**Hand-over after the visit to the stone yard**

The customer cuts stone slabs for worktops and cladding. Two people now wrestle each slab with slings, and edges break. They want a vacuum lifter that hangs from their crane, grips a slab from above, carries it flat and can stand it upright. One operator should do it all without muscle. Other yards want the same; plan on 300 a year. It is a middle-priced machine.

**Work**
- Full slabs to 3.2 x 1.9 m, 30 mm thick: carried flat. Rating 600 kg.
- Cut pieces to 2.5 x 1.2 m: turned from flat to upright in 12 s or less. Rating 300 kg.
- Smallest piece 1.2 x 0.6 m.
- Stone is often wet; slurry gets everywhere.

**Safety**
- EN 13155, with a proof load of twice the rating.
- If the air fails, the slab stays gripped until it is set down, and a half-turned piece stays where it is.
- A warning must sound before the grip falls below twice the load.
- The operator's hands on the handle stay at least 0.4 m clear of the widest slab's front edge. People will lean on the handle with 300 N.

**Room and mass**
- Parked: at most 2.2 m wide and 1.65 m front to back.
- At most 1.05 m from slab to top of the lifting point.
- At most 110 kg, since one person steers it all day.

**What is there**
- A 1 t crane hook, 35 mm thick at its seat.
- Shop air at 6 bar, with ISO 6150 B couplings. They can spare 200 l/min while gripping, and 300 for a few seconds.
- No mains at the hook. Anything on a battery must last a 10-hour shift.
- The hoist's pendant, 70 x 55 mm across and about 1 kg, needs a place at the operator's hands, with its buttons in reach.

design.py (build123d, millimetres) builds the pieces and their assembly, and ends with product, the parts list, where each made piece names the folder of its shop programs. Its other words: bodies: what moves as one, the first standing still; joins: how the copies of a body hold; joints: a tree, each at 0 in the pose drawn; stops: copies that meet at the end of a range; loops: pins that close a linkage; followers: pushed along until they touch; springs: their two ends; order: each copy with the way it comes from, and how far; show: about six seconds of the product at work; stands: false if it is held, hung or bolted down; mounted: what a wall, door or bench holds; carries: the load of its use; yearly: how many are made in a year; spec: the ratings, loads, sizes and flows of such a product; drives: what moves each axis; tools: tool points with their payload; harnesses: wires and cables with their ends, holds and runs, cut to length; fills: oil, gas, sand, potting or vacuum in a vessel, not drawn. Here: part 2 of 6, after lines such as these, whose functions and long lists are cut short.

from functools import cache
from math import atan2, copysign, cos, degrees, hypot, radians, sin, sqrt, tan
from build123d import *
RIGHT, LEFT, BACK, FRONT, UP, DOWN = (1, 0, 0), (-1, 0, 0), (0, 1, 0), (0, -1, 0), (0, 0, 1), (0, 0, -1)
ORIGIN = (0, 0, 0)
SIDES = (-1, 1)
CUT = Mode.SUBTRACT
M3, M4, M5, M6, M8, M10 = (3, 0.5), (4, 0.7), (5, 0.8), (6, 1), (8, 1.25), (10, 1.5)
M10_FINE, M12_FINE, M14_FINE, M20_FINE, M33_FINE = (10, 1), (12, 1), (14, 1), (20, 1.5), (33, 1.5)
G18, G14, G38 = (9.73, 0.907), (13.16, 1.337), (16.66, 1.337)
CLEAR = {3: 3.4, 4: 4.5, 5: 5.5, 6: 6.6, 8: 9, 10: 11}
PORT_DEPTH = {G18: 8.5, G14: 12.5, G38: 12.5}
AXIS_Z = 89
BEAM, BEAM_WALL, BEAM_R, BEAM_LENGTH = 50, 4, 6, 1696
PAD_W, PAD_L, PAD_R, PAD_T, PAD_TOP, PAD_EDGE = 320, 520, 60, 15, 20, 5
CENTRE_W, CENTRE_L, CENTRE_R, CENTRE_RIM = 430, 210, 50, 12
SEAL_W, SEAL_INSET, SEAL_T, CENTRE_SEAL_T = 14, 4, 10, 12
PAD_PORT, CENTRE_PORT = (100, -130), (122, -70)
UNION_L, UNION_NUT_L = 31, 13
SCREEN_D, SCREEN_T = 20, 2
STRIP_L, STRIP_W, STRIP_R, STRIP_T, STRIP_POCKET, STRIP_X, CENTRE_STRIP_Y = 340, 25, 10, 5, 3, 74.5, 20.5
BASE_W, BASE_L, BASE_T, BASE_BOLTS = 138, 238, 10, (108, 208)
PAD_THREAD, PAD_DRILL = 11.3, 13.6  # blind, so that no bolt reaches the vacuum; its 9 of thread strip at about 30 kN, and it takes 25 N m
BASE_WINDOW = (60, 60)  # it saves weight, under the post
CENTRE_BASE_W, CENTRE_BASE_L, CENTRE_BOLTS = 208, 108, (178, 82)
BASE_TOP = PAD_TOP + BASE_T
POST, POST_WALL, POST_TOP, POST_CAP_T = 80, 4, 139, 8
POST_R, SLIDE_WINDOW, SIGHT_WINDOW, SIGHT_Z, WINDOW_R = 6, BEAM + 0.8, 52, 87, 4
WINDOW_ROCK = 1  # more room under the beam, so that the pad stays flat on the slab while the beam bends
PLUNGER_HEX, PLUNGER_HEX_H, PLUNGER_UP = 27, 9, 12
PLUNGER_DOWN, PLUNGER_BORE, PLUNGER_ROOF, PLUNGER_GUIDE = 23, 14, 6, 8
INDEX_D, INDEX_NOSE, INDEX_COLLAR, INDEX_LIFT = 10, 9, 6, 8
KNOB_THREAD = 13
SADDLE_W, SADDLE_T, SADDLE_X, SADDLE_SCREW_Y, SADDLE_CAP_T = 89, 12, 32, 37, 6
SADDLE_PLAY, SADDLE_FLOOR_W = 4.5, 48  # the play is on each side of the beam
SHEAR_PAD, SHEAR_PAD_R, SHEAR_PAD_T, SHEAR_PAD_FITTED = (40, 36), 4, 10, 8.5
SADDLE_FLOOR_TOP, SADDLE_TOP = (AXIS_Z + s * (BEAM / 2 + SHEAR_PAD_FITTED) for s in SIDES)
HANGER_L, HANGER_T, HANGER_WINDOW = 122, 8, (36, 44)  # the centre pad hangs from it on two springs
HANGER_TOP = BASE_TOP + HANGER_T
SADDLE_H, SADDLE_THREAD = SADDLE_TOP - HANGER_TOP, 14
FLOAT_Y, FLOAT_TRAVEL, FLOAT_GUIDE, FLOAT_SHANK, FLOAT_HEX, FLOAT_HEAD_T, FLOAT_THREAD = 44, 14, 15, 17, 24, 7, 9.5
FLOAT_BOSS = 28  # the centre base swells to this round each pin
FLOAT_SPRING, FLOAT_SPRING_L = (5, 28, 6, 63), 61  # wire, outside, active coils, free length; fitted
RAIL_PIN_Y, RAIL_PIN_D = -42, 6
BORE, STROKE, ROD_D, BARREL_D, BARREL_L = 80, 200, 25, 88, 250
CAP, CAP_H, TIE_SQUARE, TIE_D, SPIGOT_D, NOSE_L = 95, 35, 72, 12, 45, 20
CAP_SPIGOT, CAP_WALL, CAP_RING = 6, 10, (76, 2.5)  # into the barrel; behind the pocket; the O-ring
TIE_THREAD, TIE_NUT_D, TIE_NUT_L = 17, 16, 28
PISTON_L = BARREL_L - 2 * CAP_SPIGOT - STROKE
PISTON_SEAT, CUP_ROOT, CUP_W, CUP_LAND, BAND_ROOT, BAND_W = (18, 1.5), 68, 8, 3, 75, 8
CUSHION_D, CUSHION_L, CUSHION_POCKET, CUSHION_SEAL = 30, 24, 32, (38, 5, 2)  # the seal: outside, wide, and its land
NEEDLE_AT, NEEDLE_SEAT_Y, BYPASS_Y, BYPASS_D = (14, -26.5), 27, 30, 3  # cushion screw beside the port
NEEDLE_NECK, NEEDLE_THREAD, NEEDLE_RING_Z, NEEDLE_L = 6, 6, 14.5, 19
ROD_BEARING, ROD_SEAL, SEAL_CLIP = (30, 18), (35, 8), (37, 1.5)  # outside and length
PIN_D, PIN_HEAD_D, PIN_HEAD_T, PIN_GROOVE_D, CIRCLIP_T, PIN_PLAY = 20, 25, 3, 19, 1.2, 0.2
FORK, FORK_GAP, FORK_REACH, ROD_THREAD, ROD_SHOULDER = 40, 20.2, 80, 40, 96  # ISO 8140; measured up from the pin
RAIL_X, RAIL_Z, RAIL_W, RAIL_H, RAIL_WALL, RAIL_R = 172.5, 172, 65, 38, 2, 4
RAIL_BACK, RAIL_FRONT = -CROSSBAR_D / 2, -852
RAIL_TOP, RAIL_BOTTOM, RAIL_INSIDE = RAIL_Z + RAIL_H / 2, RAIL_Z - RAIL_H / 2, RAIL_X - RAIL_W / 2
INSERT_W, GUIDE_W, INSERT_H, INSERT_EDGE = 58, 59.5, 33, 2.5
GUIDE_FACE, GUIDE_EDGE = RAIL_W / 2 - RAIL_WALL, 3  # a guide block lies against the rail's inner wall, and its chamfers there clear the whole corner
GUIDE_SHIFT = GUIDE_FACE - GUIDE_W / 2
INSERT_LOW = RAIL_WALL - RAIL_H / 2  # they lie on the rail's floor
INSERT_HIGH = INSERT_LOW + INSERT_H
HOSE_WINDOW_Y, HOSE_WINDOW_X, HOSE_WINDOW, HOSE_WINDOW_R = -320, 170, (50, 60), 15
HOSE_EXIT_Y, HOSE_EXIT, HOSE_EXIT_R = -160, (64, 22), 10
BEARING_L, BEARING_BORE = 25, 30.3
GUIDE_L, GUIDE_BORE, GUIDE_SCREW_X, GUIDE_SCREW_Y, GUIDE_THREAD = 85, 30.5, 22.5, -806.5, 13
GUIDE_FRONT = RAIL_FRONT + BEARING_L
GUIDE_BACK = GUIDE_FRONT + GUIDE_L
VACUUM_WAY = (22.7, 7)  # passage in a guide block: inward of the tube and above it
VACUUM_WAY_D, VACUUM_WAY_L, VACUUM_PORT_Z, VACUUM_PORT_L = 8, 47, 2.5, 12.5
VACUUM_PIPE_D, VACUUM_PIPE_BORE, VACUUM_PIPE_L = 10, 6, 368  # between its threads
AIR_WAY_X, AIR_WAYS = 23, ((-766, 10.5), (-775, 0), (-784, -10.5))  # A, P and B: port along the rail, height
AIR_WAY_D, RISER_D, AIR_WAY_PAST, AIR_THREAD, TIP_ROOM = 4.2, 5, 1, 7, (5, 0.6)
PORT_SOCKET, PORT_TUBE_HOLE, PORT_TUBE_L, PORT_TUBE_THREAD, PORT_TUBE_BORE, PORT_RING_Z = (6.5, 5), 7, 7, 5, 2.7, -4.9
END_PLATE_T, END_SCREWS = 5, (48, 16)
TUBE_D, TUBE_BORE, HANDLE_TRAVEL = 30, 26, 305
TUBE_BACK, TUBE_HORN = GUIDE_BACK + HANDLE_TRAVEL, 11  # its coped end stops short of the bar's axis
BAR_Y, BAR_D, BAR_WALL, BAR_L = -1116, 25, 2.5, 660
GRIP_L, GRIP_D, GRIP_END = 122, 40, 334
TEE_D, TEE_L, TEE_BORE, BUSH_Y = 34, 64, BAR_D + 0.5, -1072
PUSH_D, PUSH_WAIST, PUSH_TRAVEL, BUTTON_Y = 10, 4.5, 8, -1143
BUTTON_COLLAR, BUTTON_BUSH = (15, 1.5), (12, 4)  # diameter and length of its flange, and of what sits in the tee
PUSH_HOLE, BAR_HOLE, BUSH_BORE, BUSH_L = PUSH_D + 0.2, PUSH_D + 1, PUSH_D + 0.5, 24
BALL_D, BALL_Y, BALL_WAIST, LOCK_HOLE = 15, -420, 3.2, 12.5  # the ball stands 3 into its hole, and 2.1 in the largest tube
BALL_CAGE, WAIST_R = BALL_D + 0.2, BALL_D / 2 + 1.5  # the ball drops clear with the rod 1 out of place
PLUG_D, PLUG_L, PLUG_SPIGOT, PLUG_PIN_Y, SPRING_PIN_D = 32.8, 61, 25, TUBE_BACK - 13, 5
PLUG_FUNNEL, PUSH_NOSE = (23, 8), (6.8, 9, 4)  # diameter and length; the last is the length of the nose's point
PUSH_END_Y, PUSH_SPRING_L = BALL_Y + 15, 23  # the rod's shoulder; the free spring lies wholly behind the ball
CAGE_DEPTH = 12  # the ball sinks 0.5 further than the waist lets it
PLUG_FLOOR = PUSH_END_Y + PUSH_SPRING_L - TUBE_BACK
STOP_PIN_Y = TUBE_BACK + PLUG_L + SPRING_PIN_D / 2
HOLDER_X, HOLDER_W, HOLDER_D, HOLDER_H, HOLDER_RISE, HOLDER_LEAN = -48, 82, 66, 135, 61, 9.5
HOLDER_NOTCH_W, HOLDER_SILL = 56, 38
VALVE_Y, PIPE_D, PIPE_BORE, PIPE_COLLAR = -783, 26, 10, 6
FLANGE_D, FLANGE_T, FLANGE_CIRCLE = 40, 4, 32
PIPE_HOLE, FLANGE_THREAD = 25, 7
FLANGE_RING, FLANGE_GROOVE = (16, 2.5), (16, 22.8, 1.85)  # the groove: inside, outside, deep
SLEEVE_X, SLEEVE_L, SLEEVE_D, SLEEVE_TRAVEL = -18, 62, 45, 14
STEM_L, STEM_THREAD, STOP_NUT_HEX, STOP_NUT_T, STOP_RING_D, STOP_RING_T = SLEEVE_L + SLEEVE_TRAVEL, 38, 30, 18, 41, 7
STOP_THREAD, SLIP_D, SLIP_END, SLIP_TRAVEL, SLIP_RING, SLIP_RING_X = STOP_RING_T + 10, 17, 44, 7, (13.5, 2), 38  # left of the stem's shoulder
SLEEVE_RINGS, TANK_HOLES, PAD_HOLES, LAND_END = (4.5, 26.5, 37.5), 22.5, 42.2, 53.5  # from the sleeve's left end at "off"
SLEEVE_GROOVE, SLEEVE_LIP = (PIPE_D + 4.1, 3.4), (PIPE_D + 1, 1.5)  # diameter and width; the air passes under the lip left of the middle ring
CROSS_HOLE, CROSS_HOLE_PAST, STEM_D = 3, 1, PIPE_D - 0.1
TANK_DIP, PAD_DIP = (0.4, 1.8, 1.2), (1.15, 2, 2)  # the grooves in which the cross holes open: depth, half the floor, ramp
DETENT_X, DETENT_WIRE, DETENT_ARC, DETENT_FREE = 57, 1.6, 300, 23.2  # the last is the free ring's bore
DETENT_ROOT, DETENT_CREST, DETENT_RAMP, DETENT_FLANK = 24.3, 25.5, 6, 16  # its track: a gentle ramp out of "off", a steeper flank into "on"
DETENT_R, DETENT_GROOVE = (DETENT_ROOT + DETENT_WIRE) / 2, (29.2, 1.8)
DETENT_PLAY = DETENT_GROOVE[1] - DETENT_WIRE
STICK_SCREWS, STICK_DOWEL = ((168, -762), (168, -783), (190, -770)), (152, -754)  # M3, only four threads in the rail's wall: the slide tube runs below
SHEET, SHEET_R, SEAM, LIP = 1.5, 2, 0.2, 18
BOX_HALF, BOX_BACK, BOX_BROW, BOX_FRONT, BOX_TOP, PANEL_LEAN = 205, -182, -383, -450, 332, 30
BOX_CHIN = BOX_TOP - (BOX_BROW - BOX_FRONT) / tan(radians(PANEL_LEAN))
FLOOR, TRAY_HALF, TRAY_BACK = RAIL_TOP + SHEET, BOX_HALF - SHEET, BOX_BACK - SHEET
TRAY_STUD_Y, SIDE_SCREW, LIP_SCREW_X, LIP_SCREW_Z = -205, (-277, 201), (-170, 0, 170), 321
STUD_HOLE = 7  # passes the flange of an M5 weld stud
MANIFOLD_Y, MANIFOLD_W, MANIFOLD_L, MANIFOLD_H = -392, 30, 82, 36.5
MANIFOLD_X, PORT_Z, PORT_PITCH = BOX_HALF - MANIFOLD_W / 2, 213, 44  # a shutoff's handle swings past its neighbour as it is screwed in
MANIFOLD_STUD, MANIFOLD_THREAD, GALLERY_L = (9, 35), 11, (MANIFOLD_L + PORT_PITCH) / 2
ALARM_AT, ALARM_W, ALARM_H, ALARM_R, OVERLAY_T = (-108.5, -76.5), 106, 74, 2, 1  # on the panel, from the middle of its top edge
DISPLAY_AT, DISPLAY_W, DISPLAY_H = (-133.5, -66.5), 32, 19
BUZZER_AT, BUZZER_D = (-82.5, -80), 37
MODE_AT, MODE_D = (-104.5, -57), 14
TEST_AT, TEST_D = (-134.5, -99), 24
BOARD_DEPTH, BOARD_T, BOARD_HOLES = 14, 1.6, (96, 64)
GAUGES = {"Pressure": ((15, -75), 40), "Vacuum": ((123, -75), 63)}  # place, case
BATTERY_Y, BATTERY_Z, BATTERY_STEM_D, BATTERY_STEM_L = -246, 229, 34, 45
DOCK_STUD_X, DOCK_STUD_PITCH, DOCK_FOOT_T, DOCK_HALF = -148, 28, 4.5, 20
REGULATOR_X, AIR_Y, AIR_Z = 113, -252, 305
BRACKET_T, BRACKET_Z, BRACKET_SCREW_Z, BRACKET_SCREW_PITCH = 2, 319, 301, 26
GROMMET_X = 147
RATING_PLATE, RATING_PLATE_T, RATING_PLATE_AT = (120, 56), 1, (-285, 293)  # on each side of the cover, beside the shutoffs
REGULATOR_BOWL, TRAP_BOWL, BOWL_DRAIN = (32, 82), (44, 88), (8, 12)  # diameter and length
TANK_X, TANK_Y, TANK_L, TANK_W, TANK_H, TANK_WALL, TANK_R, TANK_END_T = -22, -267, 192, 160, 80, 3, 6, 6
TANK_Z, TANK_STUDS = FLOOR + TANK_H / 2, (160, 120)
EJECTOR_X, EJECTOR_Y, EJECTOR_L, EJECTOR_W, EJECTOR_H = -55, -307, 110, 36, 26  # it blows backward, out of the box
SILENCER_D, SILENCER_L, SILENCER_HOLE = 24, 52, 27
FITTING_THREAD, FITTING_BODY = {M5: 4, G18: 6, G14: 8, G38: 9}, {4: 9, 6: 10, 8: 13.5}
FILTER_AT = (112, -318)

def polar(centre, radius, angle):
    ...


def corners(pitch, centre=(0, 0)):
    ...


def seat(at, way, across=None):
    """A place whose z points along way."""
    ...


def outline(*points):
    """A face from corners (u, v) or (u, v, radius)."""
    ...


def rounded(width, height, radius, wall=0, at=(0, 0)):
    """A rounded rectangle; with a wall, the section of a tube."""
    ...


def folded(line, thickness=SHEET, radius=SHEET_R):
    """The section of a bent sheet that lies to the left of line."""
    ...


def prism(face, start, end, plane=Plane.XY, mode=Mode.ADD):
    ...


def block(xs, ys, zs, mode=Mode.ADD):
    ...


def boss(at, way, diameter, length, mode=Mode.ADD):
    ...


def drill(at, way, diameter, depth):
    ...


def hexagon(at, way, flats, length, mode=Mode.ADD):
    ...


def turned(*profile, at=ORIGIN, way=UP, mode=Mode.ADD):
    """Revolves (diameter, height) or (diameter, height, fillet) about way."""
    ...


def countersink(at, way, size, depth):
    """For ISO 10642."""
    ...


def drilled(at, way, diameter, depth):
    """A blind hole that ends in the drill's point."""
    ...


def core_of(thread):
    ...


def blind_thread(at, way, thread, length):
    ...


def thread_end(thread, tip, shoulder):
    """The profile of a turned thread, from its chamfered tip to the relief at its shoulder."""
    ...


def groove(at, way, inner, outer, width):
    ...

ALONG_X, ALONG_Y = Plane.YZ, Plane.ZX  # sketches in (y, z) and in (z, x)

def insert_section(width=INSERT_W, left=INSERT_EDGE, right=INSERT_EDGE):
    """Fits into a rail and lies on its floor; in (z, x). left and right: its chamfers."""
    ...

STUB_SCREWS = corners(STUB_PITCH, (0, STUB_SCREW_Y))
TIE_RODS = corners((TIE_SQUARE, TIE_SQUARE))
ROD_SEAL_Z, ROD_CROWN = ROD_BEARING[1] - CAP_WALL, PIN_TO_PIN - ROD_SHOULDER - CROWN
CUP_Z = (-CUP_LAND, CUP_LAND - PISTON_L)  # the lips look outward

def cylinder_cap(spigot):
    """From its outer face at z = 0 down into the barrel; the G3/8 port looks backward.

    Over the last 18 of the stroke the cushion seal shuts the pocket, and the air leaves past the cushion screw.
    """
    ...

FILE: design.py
@cache
def make_cylinder_front_cap():
    with BuildPart() as part:
        cylinder_cap(NOSE_L)
        for x, y in TIE_RODS:
            drill((x, y, 0), DOWN, TIE_D + 0.5, CAP_H)
            drill((x, y, 0), DOWN, TIE_NUT_D + 0.2, TIE_NUT_L)
        drill((0, 0, -CAP_WALL), UP, *ROD_BEARING)
        drill((0, 0, ROD_SEAL_Z), UP, ROD_SEAL[0], NOSE_L)
        drill((0, 0, ROD_SEAL_Z + ROD_SEAL[1]), UP, *SEAL_CLIP)
    return part.part


@cache
def make_cylinder_barrel():
    with BuildPart() as part:
        boss(ORIGIN, DOWN, BARREL_D, BARREL_L)
        drill(ORIGIN, DOWN, BORE, BARREL_L)
    return part.part


@cache
def make_cylinder_tie_rod():
    with BuildPart() as part:
        boss(ORIGIN, DOWN, TIE_D, BARREL_L)
        boss((0, 0, TIE_THREAD), DOWN, M10[0], BARREL_L + 2 * TIE_THREAD)
    return part.part


@cache
def make_cylinder_tie_nut():
    """A sleeve nut, whose outer end takes the screw of a mounting."""
    with BuildPart() as part:
        boss(ORIGIN, DOWN, TIE_NUT_D, TIE_NUT_L)
        drill(ORIGIN, DOWN, M10[0], TIE_NUT_L)
        hexagon(ORIGIN, DOWN, 11, 4, CUT)
    return part.part


@cache
def make_cushion_screw():
    """The origin is on the seat, which its needle nearly shuts. Its O-ring seals it and keeps it set."""
    with BuildPart() as part:
        turned((0, -4), (BYPASS_D - 1, -4), (BYPASS_D, 2), (BYPASS_D, NEEDLE_NECK), (M6[0], NEEDLE_NECK), (M6[0], NEEDLE_L), (0, NEEDLE_L))
        groove((0, 0, NEEDLE_RING_Z), UP, 3.6, M6[0] + 1, 2)
        hexagon((0, 0, NEEDLE_L), DOWN, 3, 2.5, CUT)
    return part.part


@cache
def make_lip_seal(inner, outer, width):
    """A U-cup that opens downward, from its lips at z = 0."""
    lip = (outer - inner) / 4
    with BuildPart() as part:
        turned((inner, 0), (inner + lip, 0), (inner + 1.5 * lip, width / 2), (outer - 1.5 * lip, width / 2), (outer - lip, 0), (outer, 0), (outer, width), (inner, width))
    return part.part


@cache
def make_piston():
    with BuildPart() as part:
        boss(ORIGIN, DOWN, BORE - 0.6, PISTON_L)
        drill(ORIGIN, DOWN, PISTON_SEAT[0], PISTON_L)
        for z, way in zip(CUP_Z, SIDES):
            groove((0, 0, z + way * CUP_W / 2), UP, CUP_ROOT, BORE, CUP_W)
        groove((0, 0, -PISTON_L / 2), UP, BAND_ROOT, BORE, BAND_W)
    return part.part


@cache
def make_cushion_sleeve():
    """One lies on the rod's shoulder; the other is tapped, and clamps the piston on sealant."""
    body = CUSHION_D - 0.1
    with BuildPart() as part:
        turned((PISTON_SEAT[0], 0), (body, 0), (body, CUSHION_L - 4), (body - 2, CUSHION_L), (PISTON_SEAT[0], CUSHION_L))
    return part.part


@cache
def make_piston_rod():
    """The origin is on the shoulder of the M20 x 1.5 rod thread."""
    seat_z, end = ROD_CROWN - PISTON_L - CUSHION_L, ROD_CROWN + CUSHION_L - 2
    with BuildPart() as part:
        turned((0, -ROD_THREAD), (M20_FINE[0], -ROD_THREAD), (M20_FINE[0], 0), (ROD_D, 0), (ROD_D, seat_z), (PISTON_SEAT[0], seat_z), (PISTON_SEAT[0], end), (0, end))
        for s in SIDES:
            block((s * 11, s * ROD_D), (-ROD_D, ROD_D), (0, 12), CUT)
    return part.part


@cache
def make_rod_fork():
    with BuildPart() as part:  # ISO 8140
        prism(outline((-FORK / 2, -25, 12), (FORK / 2, -25, 12), (FORK / 2, 52), (-FORK / 2, 52)), -FORK / 2, FORK / 2, ALONG_X)
        boss(ORIGIN, UP, 34, FORK_REACH)
        block((-FORK_GAP / 2, FORK_GAP / 2), (-FORK, FORK), (-FORK, FORK), CUT)
        drill((-FORK / 2, 0, 0), RIGHT, PIN_D, FORK)
        drill((0, 0, FORK), UP, M20_FINE[0], FORK)
    return part.part


# ---------------------------------------------------------------- pads

def seal_path(width, length, radius):
    return rounded(width - 2 * SEAL_INSET, length - 2 * SEAL_INSET, radius - SEAL_INSET, SEAL_W)


OUTER_STRIPS = [((s * STRIP_X, 0), (STRIP_W, STRIP_L)) for s in SIDES]  # place, size
CENTRE_STRIPS = [((0, s * CENTRE_STRIP_Y), (STRIP_L, STRIP_W)) for s in SIDES]


def pad_holes(bolts, port, strips):
    for x, y in corners(bolts):
        drill((x, y, 0), DOWN, core_of(M10), PAD_DRILL)
        drill((x, y, 0), DOWN, M10[0], PAD_THREAD)
    drill((*port, 0), DOWN, G14[0], PAD_T)
    drill((*port, -PAD_T), UP, SCREEN_D, SCREEN_T)
    for at, size in strips:
        prism(rounded(*size, STRIP_R, at=at), -PAD_T, STRIP_POCKET - PAD_T, mode=CUT)


@cache
def make_left_pad_plate():
    with BuildPart() as part:
        prism(rounded(PAD_W, PAD_L, PAD_R), -PAD_T, 0)
        fillet(part.edges().group_by(Axis.Z)[-1], PAD_EDGE)
        prism(seal_path(PAD_W, PAD_L, PAD_R), -PAD_T, SEAL_T - PAD_TOP, mode=CUT)
        pad_holes(BASE_BOLTS, PAD_PORT, OUTER_STRIPS)
    return part.part


@cache
def make_right_pad_plate():
    left = make_left_pad_plate()
    with BuildPart() as part:
        mirror(left, Plane.YZ)
    return part.part


@cache
def make_centre_pad_plate():
    with BuildPart() as part:
        prism(rounded(CENTRE_W, CENTRE_L, CENTRE_R), -PAD_T, 0)
        fillet(part.edges().group_by(Axis.Z)[-1], PAD_EDGE)
        prism(rounded(CENTRE_W + 2, CENTRE_L + 2, CENTRE_R + 1, SEAL_W), -PAD_T, -CENTRE_RIM, mode=CUT)
        prism(seal_path(CENTRE_W, CENTRE_L, CENTRE_R), -PAD_T, CENTRE_SEAL_T - PAD_TOP, mode=CUT)
        pad_holes(CENTRE_BOLTS, CENTRE_PORT, CENTRE_STRIPS)
    return part.part


@cache
def make_pad_seal():
    with BuildPart() as part:
        prism(seal_path(PAD_W, PAD_L, PAD_R), 0, SEAL_T)
    return part.part


@cache
def make_centre_pad_seal():
    with BuildPart() as part:
        prism(seal_path(CENTRE_W, CENTRE_L, CENTRE_R), 0, CENTRE_SEAL_T)
    return part.part


@cache
def make_friction_strip():
    """The slab bears on these once the seal has given. They carry it when it is upright, and pass its weight to the walls of their pockets."""
    with BuildPart() as part:
        prism(rounded(STRIP_W, STRIP_L, STRIP_R), -STRIP_T, 0)
    return part.part


def base_plate(width, length, bolts, window=None, pins=()):
    with BuildPart() as part:
        with BuildSketch():
            RectangleRounded(width, length, 5)
            if window:
                RectangleRounded(*window, BASE_T, mode=CUT)
            for at in pins:
                with Locations(at):
                    Circle(FLOAT_BOSS / 2)
            with GridLocations(*bolts, 2, 2):
                Circle(CLEAR[10] / 2, mode=CUT)
        extrude(amount=BASE_T)
    return part.part


@cache
def make_carrier_base():
    return base_plate(BASE_W, BASE_L, BASE_BOLTS, BASE_WINDOW)


FLOAT_PINS = [(0, s * FLOAT_Y) for s in SIDES]


@cache
def make_centre_base():
    blank = base_plate(CENTRE_BASE_W, CENTRE_BASE_L, CENTRE_BOLTS, pins=FLOAT_PINS)
    with BuildPart() as part:
        add(blank)
        for x, y in FLOAT_PINS:
            drill((x, y, 0), UP, M12_FINE[0], BASE_T)
    return part.part


@cache
def make_hanger():
    with BuildPart() as part:
        prism(rounded(POST + 8, HANGER_L, 16), 0, HANGER_T)
        prism(rounded(*HANGER_WINDOW, HANGER_T), 0, HANGER_T, mode=CUT)
        for x, y in FLOAT_PINS:
            drill((x, y, 0), UP, FLOAT_GUIDE, HANGER_T)
    return part.part


@cache
def make_float_pin():
    """Stands in the centre base and slides in the hanger. Its head lies on the spring, and its shoulder ends the travel before the spring is solid.

    Its seven fine threads strip at about 30 kN and carry 1.4; upright, its root of 10.4 bends with about 30 N/mm2.
    """
    guide, shoulder, head = FLOAT_GUIDE - 0.3, HANGER_T + FLOAT_TRAVEL, HANGER_T + FLOAT_SPRING_L
    crown, top = 1.2 * FLOAT_HEX, head + FLOAT_HEAD_T
    with BuildPart() as part:
        hexagon((0, 0, -FLOAT_THREAD), UP, FLOAT_HEX, FLOAT_THREAD + top)
        turned((0, -FLOAT_THREAD), *thread_end(M12_FINE, -FLOAT_THREAD, 0), (guide, 0), (guide, shoulder), (FLOAT_SHANK, shoulder), (FLOAT_SHANK, head),
               (crown, head), (crown, top - 1.7), (FLOAT_HEX - 0.5, top), (0, top), mode=Mode.INTERSECT)
    return part.part


def make_float_spring():
    """The beam's ends give 7 under 600 kg, and a stiff slab would hang on the centre pad alone.

    On two of these, 87 N/mm each, that pad takes 1.4 kN, and 2.5 kN of twice the load; at 64 kPa it holds 4.3 kN.
    """
    wire, outer = FLOAT_SPRING[:2]
    return make_ring(outer - 2 * wire, outer, FLOAT_SPRING_L)


@cache
def make_carrier_post():
    with BuildPart() as part:
        prism(rounded(POST, POST, POST_R, POST_WALL), 0, POST_TOP - BASE_TOP)
        prism(rounded(SLIDE_WINDOW, SLIDE_WINDOW + WINDOW_ROCK, WINDOW_R, at=(0, AXIS_Z - WINDOW_ROCK / 2 - BASE_TOP)), -POST, POST, ALONG_X, CUT)
        prism(rounded(SIGHT_WINDOW, SIGHT_WINDOW, WINDOW_R, at=(SIGHT_Z - BASE_TOP, 0)), -POST, POST, ALONG_Y, CUT)
    return part.part


@cache
def make_carrier_cap():
    side = POST - 2 * POST_WALL - 0.2
    with BuildPart() as part:
        with BuildSketch() as face:
            Rectangle(side, side)
            chamfer(face.vertices(), 4)
            Circle(M20_FINE[0] / 2, mode=CUT)
        extrude(amount=-POST_CAP_T)
    return part.part


@cache
def make_plunger_body():
    crown = 1.2 * PLUNGER_HEX
    with BuildPart() as part:
        hexagon((0, 0, -PLUNGER_DOWN), UP, PLUNGER_HEX, PLUNGER_DOWN + PLUNGER_UP)
        turned((0, -PLUNGER_DOWN), *thread_end(M20_FINE, -PLUNGER_DOWN, 0), (crown, 0), (crown, PLUNGER_HEX_H - 1.7), (PLUNGER_HEX - 0.5, PLUNGER_HEX_H),
               (M20_FINE[0], PLUNGER_HEX_H), (M20_FINE[0], PLUNGER_UP - 0.5), (M20_FINE[0] - 1, PLUNGER_UP), (0, PLUNGER_UP), mode=Mode.INTERSECT)
        drill((0, 0, PLUNGER_ROOF), DOWN, PLUNGER_BORE, PLUNGER_DOWN + PLUNGER_ROOF)
        drill(ORIGIN, UP, PLUNGER_GUIDE, PLUNGER_UP)
    return part.part


@cache
def make_index_pin():
    """The knob stops it going down, the shoulder inside the spring going up."""
    collar, shoulder, top = -PLUNGER_DOWN, PLUNGER_ROOF - INDEX_LIFT, PLUNGER_UP + KNOB_THREAD
    tip = collar - INDEX_NOSE
    with BuildPart() as part:
        turned((0, tip), (INDEX_D - 2, tip), (INDEX_D, tip + 1), (INDEX_D, collar), (PLUNGER_BORE - 0.1, collar), (PLUNGER_BORE - 0.1, collar + INDEX_COLLAR),
               (9.5, collar + INDEX_COLLAR), (9.5, shoulder), (PLUNGER_GUIDE - 0.1, shoulder), (PLUNGER_GUIDE - 0.1, PLUNGER_UP), *thread_end(M6, top, PLUNGER_UP)[::-1], (0, top))
    return part.part


@cache
def make_index_knob():
    with BuildPart() as part:
        turned((0, 0), (21, 0), (21, 12, 2), (39, 14, 2), (39, 26, 3), (0, 26))
        with PolarLocations(24.5, 6):
            Cylinder(7.5, 60, mode=CUT)
        drill(ORIGIN, UP, M6[0], KNOB_THREAD + 2)
    return part.part


def saddle_section():
    side, half, floor = SADDLE_W / 2, BEAM / 2 + SADDLE_PLAY, SADDLE_FLOOR_TOP - SADDLE_CAP_T - HANGER_TOP
    return outline((-side, 0), (side, 0), (side, SADDLE_H), (half, SADDLE_H), (half, floor, 5), (-half, floor, 5), (-half, SADDLE_H), (-side, SADDLE_H))


@cache
def make_saddle():
    with BuildPart() as part:
        prism(saddle_section(), -SADDLE_T / 2, SADDLE_T / 2, ALONG_X)
        for s in SIDES:
            blind_thread((0, s * SADDLE_SCREW_Y, SADDLE_H), DOWN, M6, SADDLE_THREAD)
    return part.part


SADDLE_SCREWS = corners((2 * SADDLE_X, 2 * SADDLE_SCREW_Y))


@cache
def make_saddle_cap():
    with BuildPart() as part:
        prism(rounded(POST + 4, SADDLE_W + 2, 5), 0, SADDLE_CAP_T)
        for x, y in SADDLE_SCREWS:  # sunk, to pass under the crossbar
            countersink((x, y, SADDLE_CAP_T), DOWN, 6, SADDLE_CAP_T)
    return part.part


@cache
def make_saddle_floor():
    with BuildPart() as part:
        prism(rounded(2 * SADDLE_X + SADDLE_T, SADDLE_FLOOR_W, 3), 0, SADDLE_CAP_T)
    return part.part


@cache
def make_shear_pad():
    """50 Shore. The cap squeezes one above and one below the beam, with 1.2 kN; across the beam the two give 180 N/mm.

    Under an upright 300 kg slab the beam's ends sink by 3, and the centre pad sinks with them: it takes 0.6 kN of the 1.3 that it holds on wet stone.
    """
    with BuildPart() as part:
        prism(rounded(*SHEAR_PAD, SHEAR_PAD_R), 0, SHEAR_PAD_T)
    return part.part


@cache
def make_pad_fitting():
    with BuildPart() as part:
        boss(ORIGIN, DOWN, G14[0], 10)
        hexagon(ORIGIN, UP, 17, UNION_L - UNION_NUT_L)
        boss(ORIGIN, UP, M14_FINE[0], UNION_L)
        drill((0, 0, -10), UP, 8, UNION_L + 10)
    return part.part


@cache
def make_hose_nut():
    with BuildPart() as part:
        turned((M14_FINE[0], 0), (16, 0), (16, UNION_NUT_L - 1), (15, UNION_NUT_L), (M14_FINE[0], UNION_NUT_L))
    return part.part


@cache
def make_pad_screen():
    with BuildPart() as part:  # the mesh is drawn as seven holes
        boss(ORIGIN, UP, SCREEN_D + 0.1, SCREEN_T)
        for x, y in [(0, 0)] + [polar((0, 0), 4.2, 60 * k) for k in range(6)]:
            drill((x, y, 0), UP, 3.5, SCREEN_T)
    return part.part


# ---------------------------------------------------------------- rails and handle

FLANGE_SCREWS = [polar((0, 0), FLANGE_CIRCLE / 2, 60 * k) for k in range(6)]
TRAY_STUDS = [(s * RAIL_X, TRAY_STUD_Y) for s in SIDES]
MANIFOLD_STUDS = [(s * (MANIFOLD_X + MANIFOLD_STUD[0]), MANIFOLD_Y + e * MANIFOLD_STUD[1]) for s in SIDES for e in SIDES]
DOCK_STUDS = [(DOCK_STUD_X, BATTERY_Y + s * DOCK_STUD_PITCH / 2) for s in SIDES]


def hose_window(side):
    """In a rail's top, under the box."""
    return rounded(*HOSE_WINDOW, HOSE_WINDOW_R, at=(side * (HOSE_WINDOW_X - RAIL_X), HOSE_WINDOW_Y))


def hose_exit():
    """In the right rail's inner wall; in (y, z)."""
    return rounded(*HOSE_EXIT, HOSE_EXIT_R, at=(HOSE_EXIT_Y, 0))


def rail(side):
    """Carries the box on welded studs, guides the handle and hides the hoses. The origin is on its axis, over the beam."""
    inward = (-side, 0, 0)
    with BuildPart() as part:
        prism(rounded(RAIL_H, RAIL_W, RAIL_R, RAIL_WALL), RAIL_FRONT, RAIL_BACK, ALONG_Y)
        drill((0, RAIL_PIN_Y, -RAIL_H / 2), UP, RAIL_PIN_D, RAIL_H)
        for y in (BALL_Y, BALL_Y - HANDLE_TRAVEL):
            drill((0, y, 0), UP, LOCK_HOLE, RAIL_H)
        drill((0, VALVE_Y, 0), inward, PIPE_HOLE, RAIL_W)
        for y, z in FLANGE_SCREWS:
            drill((0, VALVE_Y + y, z), inward, CLEAR[3], RAIL_W)
        # Underside and what the box covers
        for x, y in STUB_SCREWS:
            drill((x, y, 0), DOWN, CLEAR[6], RAIL_H)
        drill((0, STOP_PIN_Y, -RAIL_H / 2), UP, SPRING_PIN_D, RAIL_H)
        for s in SIDES:
            drill((s * GUIDE_SCREW_X, GUIDE_SCREW_Y, 0), DOWN, CLEAR[5], RAIL_H)
        prism(hose_window(side), 0, RAIL_H, mode=CUT)
        if side > 0:
            for x, y in STICK_SCREWS:
                drill((x - RAIL_X, y, 0), UP, M3[0], RAIL_H)
            for y, _ in AIR_WAYS:
                drill((AIR_WAY_X, y, 0), UP, PORT_TUBE_HOLE, RAIL_H)
            prism(hose_exit(), -RAIL_W, 0, ALONG_X, CUT)
    return part.part


@cache
def make_left_rail():
    return rail(-1)


@cache
def make_right_rail():
    return rail(1)


def guide_block(side):
    """Holds the tube's bearing, and is the manifold between the valves and the hoses inside the rail. Its fittings take sealant."""
    vacuum = (-side * VACUUM_WAY[0], GUIDE_L, VACUUM_WAY[1])
    section = Pos(0, -side * GUIDE_SHIFT) * insert_section(GUIDE_W, *(GUIDE_EDGE, INSERT_EDGE)[::side])
    with BuildPart() as part:
        prism(section, 0, GUIDE_L, ALONG_Y)
        drill(ORIGIN, BACK, GUIDE_BORE, GUIDE_L)
        for x, z in corners(END_SCREWS):
            blind_thread((x, 0, z), BACK, M4, GUIDE_THREAD)
        for s in SIDES:
            blind_thread((s * GUIDE_SCREW_X, GUIDE_SCREW_Y - GUIDE_FRONT, INSERT_LOW), UP, M5, GUIDE_THREAD)
        drill((-side * GUIDE_FACE, VALVE_Y - GUIDE_FRONT, VACUUM_PORT_Z), (side, 0, 0), PIPE_BORE, VACUUM_PORT_L)
        for y, z in FLANGE_SCREWS:
            blind_thread((-side * GUIDE_FACE, VALVE_Y - GUIDE_FRONT + y, z), (side, 0, 0), M3, FLANGE_THREAD)
        drilled(vacuum, FRONT, VACUUM_WAY_D, VACUUM_WAY_L)
        blind_thread(vacuum, FRONT, G18, PORT_DEPTH[G18])
        if side > 0:
            for x, y in STICK_SCREWS:
                drill((x - RAIL_X, y - GUIDE_FRONT, INSERT_HIGH), DOWN, *TIP_ROOM)
            for y, z in AIR_WAYS:
                drilled((AIR_WAY_X, y - GUIDE_FRONT, INSERT_HIGH), DOWN, RISER_D, INSERT_HIGH - z + 1)
                drilled((AIR_WAY_X, GUIDE_L, z), FRONT, AIR_WAY_D, GUIDE_BACK - y + AIR_WAY_PAST)
                drill((AIR_WAY_X, GUIDE_L, z), FRONT, M5[0], AIR_THREAD)
                drill((AIR_WAY_X, y - GUIDE_FRONT, INSERT_HIGH), DOWN, *PORT_SOCKET)
    return part.part


@cache
def make_left_guide_block():
    return guide_block(-1)


@cache
def make_right_guide_block():
    return guide_block(1)


@cache
def make_tube_bearing():
    with BuildPart() as part:
        prism(insert_section(), 0, BEARING_L, ALONG_Y)
        drill(ORIGIN, BACK, BEARING_BORE, BEARING_L)
        for x, z in corners(END_SCREWS):
            drill((x, 0, z), BACK, CLEAR[4], BEARING_L)
    return part.part


@cache
def make_vacuum_pipe():
    """Leads the vacuum past the whole travel of the lock plug, 2.3 clear of it, to a fitting that is reached through the rail's window."""
    thread = FITTING_THREAD[G18]
    end = [(VACUUM_PIPE_BORE, -thread), (G18[0] - 1.2, -thread), (G18[0], 0.6 - thread), (G18[0], 2), (VACUUM_PIPE_D, 2.5)]
    with BuildPart() as part:
        turned(*end, *[(diameter, VACUUM_PIPE_L - z) for diameter, z in end[::-1]])
    return part.part


@cache
def make_port_tube():
    """Screwed into the joystick valve on sealant, it reaches through the rail's wall into the guide block. Its O-ring seals sideways, whatever the rail's height."""
    body, neck = PORT_SOCKET[0] - 0.15, PORT_SOCKET[0] - 2.4
    with BuildPart() as part:
        turned((PORT_TUBE_BORE, -PORT_TUBE_L), (body - 0.6, -PORT_TUBE_L), (body, 0.3 - PORT_TUBE_L), (body, 0), (M5[0], 0), (M5[0], PORT_TUBE_THREAD - 0.5),
               (M5[0] - 1, PORT_TUBE_THREAD), (PORT_TUBE_BORE, PORT_TUBE_THREAD))
        groove((0, 0, 0.75), UP, neck, body + 1, 1.5)
        groove((0, 0, PORT_RING_Z), UP, neck, body + 1, 2)
    return part.part


@cache
def make_end_plate():
    with BuildPart() as part:
        prism(rounded(RAIL_W, RAIL_H, RAIL_R), 0, END_PLATE_T)
        drill(ORIGIN, UP, TUBE_D + 0.5, END_PLATE_T)
        for x, y in corners(END_SCREWS):
            countersink((x, y, END_PLATE_T), DOWN, 4, END_PLATE_T)
    return part.part


@cache
def make_slide_tube():
    """The origin is on the handlebar's axis."""
    with BuildPart() as part:
        boss((0, TUBE_HORN, 0), BACK, TUBE_D, TUBE_BACK - BAR_Y - TUBE_HORN)
        drill(ORIGIN, BACK, TUBE_BORE, TUBE_BACK - BAR_Y)
        drill((-TUBE_D, 0, 0), RIGHT, TEE_D, 2 * TUBE_D)
        drill((0, BUSH_Y - BAR_Y, 0), UP, CLEAR[6], TUBE_D)
        drill((-TUBE_D, PLUG_PIN_Y - BAR_Y, 0), RIGHT, SPRING_PIN_D, 2 * TUBE_D)
    return part.part


@cache
def make_tee_sleeve():
    with BuildPart() as part:
        boss((-TEE_L / 2, 0, 0), RIGHT, TEE_D, TEE_L)
        chamfer(part.edges().filter_by(GeomType.CIRCLE), 1)
        drill((-TEE_L / 2, 0, 0), RIGHT, TEE_BORE, TEE_L)
        drill((0, -TEE_D, 0), BACK, PUSH_HOLE, 2 * TEE_D)
        drill(ORIGIN, FRONT, BUTTON_BUSH[0], TEE_D)
        drill(ORIGIN, DOWN, M4[0], TEE_D)
    return part.part


@cache
def make_button_collar():
    (flange, high), (bush, deep) = BUTTON_COLLAR, BUTTON_BUSH
    with BuildPart() as part:
        turned((PUSH_HOLE, -deep), (bush, -deep), (bush, 0), (flange, 0), (flange, high, 0.5), (PUSH_HOLE, high))
    return part.part


@cache
def make_handlebar():
    with BuildPart() as part:
        boss((-BAR_L / 2, 0, 0), RIGHT, BAR_D, BAR_L)
        drill((-BAR_L / 2, 0, 0), RIGHT, BAR_D - 2 * BAR_WALL, BAR_L)
        for s in SIDES:
            drill((s * RAIL_X, -BAR_D, 0), BACK, BAR_HOLE, 2 * BAR_D)
    return part.part


@cache
def make_grip():
    floor, bore = GRIP_END - BAR_L / 2, BAR_D - 0.8
    with BuildPart() as part:
        turned((0, 0), (GRIP_D, 0, 4), (GRIP_D + 1, 30), (GRIP_D - 3, GRIP_L - 9), (GRIP_D + 2, GRIP_L - 7, 1), (GRIP_D + 2, GRIP_L, 2), (bore, GRIP_L), (bore, floor), (0, floor))
    return part.part


@cache
def make_rod_bush():
    with BuildPart() as part:
        boss((0, -BUSH_L / 2, 0), BACK, TUBE_BORE - 0.3, BUSH_L)
        drill((0, -BUSH_L / 2, 0), BACK, BUSH_BORE, BUSH_L)
        chamfer(part.edges().filter_by(GeomType.CIRCLE), 1)
        drill(ORIGIN, UP, M6[0], TUBE_D)
    return part.part


@cache
def make_push_rod():
    """Its front end is the button. Pressed in, it brings a waist under the lock ball; the screw in the front waist stops it both ways.

    As it is fitted, its pointed nose finds the plug's funnel, lifts the ball into the rail's hole and enters the spring.
    """
    nose, reach, taper = PUSH_NOSE
    length, screw, waist = PUSH_END_Y - BUTTON_Y, BUSH_Y - BUTTON_Y, BALL_Y - PUSH_TRAVEL - BUTTON_Y
    with BuildPart() as part:
        turned((0, 0), (PUSH_D - 2, 0), (PUSH_D, 1), (PUSH_D, length - 1), (PUSH_D - 1, length),
               (nose, length), (nose, length + reach - taper), (nose - taper, length + reach), (0, length + reach), way=BACK)
        groove((0, screw - PUSH_TRAVEL / 2, 0), BACK, PUSH_WAIST, PUSH_D + 1, PUSH_TRAVEL + M6[0])
        with Locations(seat((0, waist, 0), BACK)):
            Torus(BALL_WAIST / 2 + WAIST_R, WAIST_R, mode=CUT)
    return part.part

@cache
def make_lock_plug():
    """Runs in the rail, cages the ball and ends the handle's travel both ways.

    Spring and ball go in on the bench. The cage is blind: without the rod, the ball lies in it flush and keeps the spring behind it.
    """
    spigot, (mouth, funnel) = TUBE_BORE - 0.3, PLUG_FUNNEL
    with BuildPart() as part:
        turned((mouth, -PLUG_SPIGOT), (spigot - 1, -PLUG_SPIGOT), (spigot, 1 - PLUG_SPIGOT), (spigot, 0), (PLUG_D - 0.6, 0), (PLUG_D, 1), (PLUG_D, PLUG_L - 2), (PLUG_D - 4, PLUG_L),
               (0, PLUG_L), (0, PLUG_FLOOR), (PUSH_HOLE, PLUG_FLOOR), (PUSH_HOLE, funnel - PLUG_SPIGOT), way=BACK)
        drilled((0, BALL_Y - TUBE_BACK, PLUG_D / 2), DOWN, BALL_CAGE, CAGE_DEPTH)
        drill((-PLUG_D, PLUG_PIN_Y - TUBE_BACK, 0), RIGHT, SPRING_PIN_D, 2 * PLUG_D)
    return part.part


@cache
def make_holder_front():
    """With the back, a pocket for the hoist's pendant. The origin is under the back face."""
    half = HOLDER_W / 2
    with BuildPart() as part:
        prism(folded([(-half, 0), (-half, -HOLDER_D), (half, -HOLDER_D), (half, 0)], radius=SHEET), 0, HOLDER_H)
        prism(rounded(HOLDER_H, HOLDER_NOTCH_W, 1, at=(HOLDER_SILL + HOLDER_H / 2, 0)), -HOLDER_D, SHEET - HOLDER_D, ALONG_Y, CUT)
    return part.part


@cache
def make_holder_back():
    half = HOLDER_W / 2 - SHEET
    with BuildPart() as part:
        prism(folded([(SHEET - HOLDER_D, 0), (0, 0), (0, HOLDER_H)], radius=SHEET), -half, half, ALONG_X)
        fillet(part.edges().filter_by(Axis.Z).group_by(Axis.Y)[0], SHEET)
    return part.part


# ---------------------------------------------------------------- slide valve

@cache
def make_valve_stem():
    """Bored from both ends up to a wall; a ring of cross holes opens on each side of it, in a groove that keeps the O-rings off their edges.

    The detent runs on a thinner track, beyond the sealing land. The right thread takes sealant; the left end slides in its pipe.
    """
    land, end = STEM_D, STEM_L + STEM_THREAD
    foot = DETENT_X + SLEEVE_TRAVEL
    brow = foot - (DETENT_CREST - DETENT_ROOT) / 2 / tan(radians(DETENT_FLANK))
    dips = [p for x, (depth, half, ramp) in ((TANK_HOLES, TANK_DIP), (PAD_HOLES, PAD_DIP))
            for p in ((land, x - half - ramp), (land - 2 * depth, x - half), (land - 2 * depth, x + half), (land, x + half + ramp))]
    track = [(DETENT_ROOT, LAND_END + 2), (DETENT_ROOT, DETENT_X + DETENT_PLAY), (DETENT_CREST, DETENT_X + DETENT_RAMP), (DETENT_CREST, brow), (DETENT_ROOT, foot),
             (DETENT_ROOT, STEM_L - 1.5), (DETENT_ROOT - 1.3, STEM_L)]
    slip = [(0, -SLIP_END), (SLIP_D - 1.5, -SLIP_END), (SLIP_D - 0.1, 1.5 - SLIP_END), (SLIP_D - 0.1, -STOP_THREAD - 1)]
    with BuildPart() as part:
        turned(*slip, *thread_end(M20_FINE, -STOP_THREAD, 0), (PIPE_D - 1.5, 0), (land, 2), *dips, (land, LAND_END), *track,
               *thread_end(M20_FINE, end, STEM_L)[::-1], (0, end), way=RIGHT)
        groove((-SLIP_RING_X, 0, 0), RIGHT, SLIP_D - 3.2, SLIP_D + 1, 3)
        drilled((-SLIP_END, 0, 0), RIGHT, PIPE_BORE, SLIP_END + TANK_HOLES + CROSS_HOLE_PAST)
        drilled((end, 0, 0), LEFT, PIPE_BORE, end - PAD_HOLES + CROSS_HOLE_PAST)
        with Locations(*[Pos(x, 0, 0) * Rot(60 * k, 0, 0) for x in (TANK_HOLES, PAD_HOLES) for k in range(3)]):
            Cylinder(CROSS_HOLE / 2, PIPE_D + 2, mode=CUT)
    return part.part


@cache
def make_valve_sleeve():
    """The left O-ring shuts the tank in, the middle one parts it from the pads, and the right one parts the pads from the vent at the open end.

    Pushed right, the sleeve shuts the vent at 7.7 and takes the detent over its crest at 12. Only at 12.7 does it join the pads to the tank,
    so nothing grips until the catch is in, and in no place is the tank open to the vent.
    """
    (first, middle, last), (gland, width), (lip, lip_width) = SLEEVE_RINGS, SLEEVE_GROOVE, SLEEVE_LIP
    with BuildPart() as part:
        turned((PIPE_D, 0), (SLEEVE_D - 3, 0), (SLEEVE_D, 1.5), (SLEEVE_D, SLEEVE_L - 1.5), (SLEEVE_D - 3, SLEEVE_L), (PIPE_D, SLEEVE_L), way=RIGHT)
        for x in SLEEVE_RINGS:
            drill((x - width / 2, 0, 0), RIGHT, gland, width)
        drill((middle, 0, 0), LEFT, lip, width / 2 + lip_width)
        drill((first + 4, 0, 0), RIGHT, PIPE_D + 4, middle - width / 2 - lip_width - first - 4)
        drill((last + 4, 0, 0), RIGHT, PIPE_D + 2, DETENT_X - last - 7)
        groove((DETENT_X, 0, 0), RIGHT, PIPE_D, *DETENT_GROOVE)
    return part.part


@cache
def make_detent_ring():
    """Rides in the sleeve, greased, and grips the track's crest with 150 N, at 1000 N/mm2. It draws the sleeve the last 2 into "on", where it takes a pull of about 80 N to let go of the slab."""
    with BuildPart() as part:
        with BuildSketch(Plane.XZ), Locations((DETENT_R, 0)):
            Circle(DETENT_WIRE / 2)
        revolve(revolution_arc=DETENT_ARC)
    return part.part


@cache
def make_stop_ring():
    bore = M20_FINE[0] + 0.2
    with BuildPart() as part:
        turned((bore, 0), (STOP_RING_D - 1, 0), (STOP_RING_D, 0.5), (STOP_RING_D, STOP_RING_T - 1), (STOP_RING_D - 2, STOP_RING_T), (bore, STOP_RING_T))
    return part.part


@cache
def make_stop_nut():
    """Clamps the stop ring. Its skirt covers the gap into which the left pipe is pushed, to lift the valve out from between the rails."""
    blank = make_nut(M20_FINE[0], STOP_NUT_HEX, STOP_NUT_T)
    with BuildPart() as part:
        add(blank)
        drill((0, 0, STOP_THREAD - STOP_RING_T), UP, PIPE_D + 0.4, STOP_NUT_T)
    return part.part


LEFT_PIPE_L, SLIP_DEPTH = RAIL_INSIDE + SLEEVE_X - STOP_THREAD - SLIP_TRAVEL, SLIP_END - STOP_THREAD + 1
RIGHT_PIPE_L, RIGHT_PIPE_THREAD = RAIL_INSIDE - SLEEVE_X - STEM_L, STEM_THREAD + 3


def valve_pipe(length):
    """Flange and guide block clamp the rail's wall. The spigot reaches through it, and the O-ring in its groove seals on the block."""
    spigot = PIPE_HOLE - 0.3
    turned((PIPE_BORE, -RAIL_WALL), (spigot, -RAIL_WALL), (spigot, 0), (FLANGE_D - 1, 0), (FLANGE_D, 0.5), (FLANGE_D, FLANGE_T), (PIPE_D, FLANGE_T), (PIPE_D, length), (PIPE_BORE, length))
    inner, outer, depth = FLANGE_GROOVE
    groove((0, 0, depth / 2 - RAIL_WALL), UP, inner, outer, depth)
    for x, y in FLANGE_SCREWS:
        drill((x, y, 0), UP, CLEAR[3], FLANGE_T)


@cache
def make_left_valve_pipe():
    with BuildPart() as part:
        valve_pipe(LEFT_PIPE_L)
        turned((0, 0), (SLIP_D + 1.5, 0), (SLIP_D, 2), (SLIP_D, SLIP_DEPTH), (0, SLIP_DEPTH), at=(0, 0, LEFT_PIPE_L), way=DOWN, mode=CUT)
    return part.part


@cache
def make_right_valve_pipe():
    """Its collar stops the sleeve."""
    end = RIGHT_PIPE_L
    with BuildPart() as part:
        valve_pipe(end)
        turned((PIPE_D, end), (PIPE_D + 4, end), (PIPE_D + 4, end - PIPE_COLLAR), (PIPE_D, end - 2 * PIPE_COLLAR))
        blind_thread((0, 0, end), DOWN, M20_FINE, RIGHT_PIPE_THREAD)
    return part.part


# ---------------------------------------------------------------- control box

PANEL = Pos(0, BOX_BROW, BOX_TOP) * Rot(90 - PANEL_LEAN, 0, 0)
BOX = Pos(0, BOX_BACK, RAIL_TOP)  # origin of tray and cover
FOLD = SHEET + SHEET_R
ALARM_ROUNDS = ((BUZZER_AT, BUZZER_D), (MODE_AT, MODE_D), (TEST_AT, TEST_D))


def alarm_openings():
    with BuildSketch(mode=Mode.PRIVATE) as face:
        for at, diameter in ALARM_ROUNDS:
            with Locations(at):
                Circle(diameter / 2 + 0.3)
        with Locations(DISPLAY_AT):
            Rectangle(DISPLAY_W + 0.6, DISPLAY_H + 0.6)
    return face.sketch


@cache
def make_box_cover():
    """One blank: sides, sloping panel and back lip fold down from the top. It lifts straight off."""
    top, chin = BOX_TOP - RAIL_TOP, BOX_CHIN - RAIL_TOP
    brow, front, notch = BOX_BROW - BOX_BACK, BOX_FRONT - BOX_BACK, MANIFOLD_Y - BOX_BACK
    side_from, side_to, inner = brow + FOLD + 1, -FOLD - 1, TRAY_HALF - SEAM
    panel = Plane(BOX.inverse() * PANEL)
    with BuildPart() as part:
        prism(folded([(0, top - LIP), (0, top), (brow, top), (front, chin), (front, 0)]), -inner, inner, ALONG_X)
        for s in SIDES:  # corner reliefs
            block((s * (BOX_HALF - FOLD), s * BOX_HALF), (brow + FOLD, 0), (top - FOLD - 1, top), CUT)
            with Locations(panel * Pos(s * BOX_HALF, 0, 0)):
                Box(2 * FOLD, 3 * FOLD, 4 * FOLD, mode=CUT)
        prism(folded([(0, -BOX_HALF), (top, -BOX_HALF), (top, BOX_HALF), (0, BOX_HALF)]), side_from, side_to, ALONG_Y)
        shoulder = top - FOLD
        for s in SIDES:
            prism(outline((0, 0), (0, shoulder), (brow - FOLD * tan(radians(PANEL_LEAN)), shoulder), (front, chin, FOLD), (front, 0)), *sorted((s * TRAY_HALF, s * BOX_HALF)), ALONG_X)
            # The manifold lies flush in a notch, so that the cover passes the shutoffs
            prism(rounded(MANIFOLD_L + 1, 2 * (MANIFOLD_H + SHEET + 0.5), 1, at=(notch, 0)), *sorted((s * TRAY_HALF, s * BOX_HALF)), ALONG_X, CUT)
            drill((s * TRAY_HALF, SIDE_SCREW[0] - BOX_BACK, SIDE_SCREW[1] - RAIL_TOP), (s, 0, 0), CLEAR[4], SHEET)
        drill((-TRAY_HALF, BATTERY_Y - BOX_BACK, BATTERY_Z - RAIL_TOP), LEFT, BATTERY_STEM_D + 4, SHEET)
        drill((REGULATOR_X, AIR_Y - BOX_BACK, top), DOWN, 33, SHEET)
        for x in LIP_SCREW_X:
            drill((x, 0, LIP_SCREW_Z - RAIL_TOP), FRONT, CLEAR[4], SHEET)
        drill((EJECTOR_X, 0, AIR_Z - RAIL_TOP), FRONT, SILENCER_HOLE, SHEET)
        prism(alarm_openings(), -SHEET, 0, panel, CUT)
        with BuildSketch(panel):
            for at, case in GAUGES.values():
                with Locations(at):
                    Circle(case / 2 + 0.5)
            with Locations(*corners(BOARD_HOLES, ALARM_AT)):
                Circle(2.1)
        extrude(amount=-SHEET, mode=CUT)
    return part.part


@cache
def make_box_tray():
    """Floor and back wall, with a lip that stiffens the front edge and a tab on each side for the cover."""
    half, tab = TRAY_HALF - SEAM, (SIDE_SCREW[0] - BOX_BACK - 12, SIDE_SCREW[0] - BOX_BACK + 7)
    front = BOX_FRONT - BOX_BACK + SHEET + 0.5
    with BuildPart() as part:
        prism(folded([(front, LIP), (front, 0), (-SHEET, 0), (-SHEET, BOX_TOP - RAIL_TOP - FOLD)]), -half, half, ALONG_X)
        for s in SIDES:
            block((s * (TRAY_HALF - FOLD - 1), s * BOX_HALF), (tab[0] - SHEET, tab[1] + SHEET), (0, SHEET), CUT)
        prism(folded([(LIP, TRAY_HALF), (0, TRAY_HALF), (0, -TRAY_HALF), (LIP, -TRAY_HALF)]), *tab, ALONG_Y)
        for s in SIDES:
            drill((s * TRAY_HALF, SIDE_SCREW[0] - BOX_BACK, SIDE_SCREW[1] - RAIL_TOP), (-s, 0, 0), 5.4, SHEET)
        with BuildSketch(Plane((0, -BOX_BACK, 0))):
            with Locations(*[(s * (HOSE_WINDOW_X + HOSE_WINDOW[0] / 2), HOSE_WINDOW_Y) for s in SIDES]):  # open to the edge, so that the floor follows the rails
                RectangleRounded(2 * HOSE_WINDOW[0], HOSE_WINDOW[1], HOSE_WINDOW_R)
            with Locations(*TRAY_STUDS, *DOCK_STUDS):
                Circle(STUD_HOLE / 2)
            with Locations(*[(x + copysign(STUD_HOLE / 2, x), y) for x, y in MANIFOLD_STUDS]):  # open to the edge
                SlotOverall(2 * STUD_HOLE, STUD_HOLE)
            with Locations(*corners(TANK_STUDS, (TANK_X, TANK_Y))):
                Circle(4)
            with Locations(*[(s * RAIL_X, BALL_Y) for s in SIDES]):
                Circle(LOCK_HOLE / 2)
            with Locations((REGULATOR_X - 5, AIR_Y + 11)):  # all three drains are worked from below, and both bowls come out there
                RectangleRounded(52, 62, 10)
            with Locations(FILTER_AT):
                Circle(TRAP_BOWL[0] / 2 + 2)
        extrude(amount=SHEET, mode=CUT)
        with BuildSketch(Plane((0, -SHEET, -RAIL_TOP), x_dir=RIGHT, z_dir=FRONT)):
            with Locations(*[(x, LIP_SCREW_Z) for x in LIP_SCREW_X]):
                Circle(2.7)
            with Locations(*[(REGULATOR_X + s * BRACKET_SCREW_PITCH / 2, BRACKET_SCREW_Z) for s in SIDES]):
                Circle(CLEAR[5] / 2)
            with Locations((GROMMET_X, AIR_Z)):
                Circle(6)
            with Locations((EJECTOR_X, AIR_Z)):
                Circle(SILENCER_HOLE / 2)
        extrude(amount=SHEET, mode=CUT)
    return part.part


@cache
def make_panel_overlay():
    openings = Pos(-ALARM_AT[0], -ALARM_AT[1]) * alarm_openings()
    with BuildPart() as part:
        prism(rounded(ALARM_W, ALARM_H, ALARM_R), 0, OVERLAY_T)
        prism(openings, 0, OVERLAY_T, mode=CUT)
    return part.part


@cache
def make_rating_plate():
    """Marked with 600 kg flat and 300 upright; with the centre pad shut off, 500 and 260; with an outer pad shut off, no lift. The marking is not drawn."""
    with BuildPart() as part:
        prism(rounded(*RATING_PLATE, 3), 0, RATING_PLATE_T)
    return part.part


@cache
def make_alarm_board():
    with BuildPart() as part:
        prism(rounded(ALARM_W, ALARM_H, ALARM_R), 0, BOARD_T)
        with GridLocations(*BOARD_HOLES, 2, 2):
            Hole(1.6)
    return part.part


@cache
def make_regulator_bracket():
    wall = TRAY_BACK - SHEET - AIR_Y
    with BuildPart() as part:
        prism(folded([(wall, -28), (wall, BRACKET_T), (-24, BRACKET_T)], BRACKET_T), -22, 22, ALONG_X)
        drill(ORIGIN, UP, M33_FINE[0] + 0.5, BRACKET_T)
        for s in SIDES:
            drill((s * BRACKET_SCREW_PITCH / 2, wall, BRACKET_SCREW_Z - BRACKET_Z), FRONT, CLEAR[5], BRACKET_T)
    return part.part
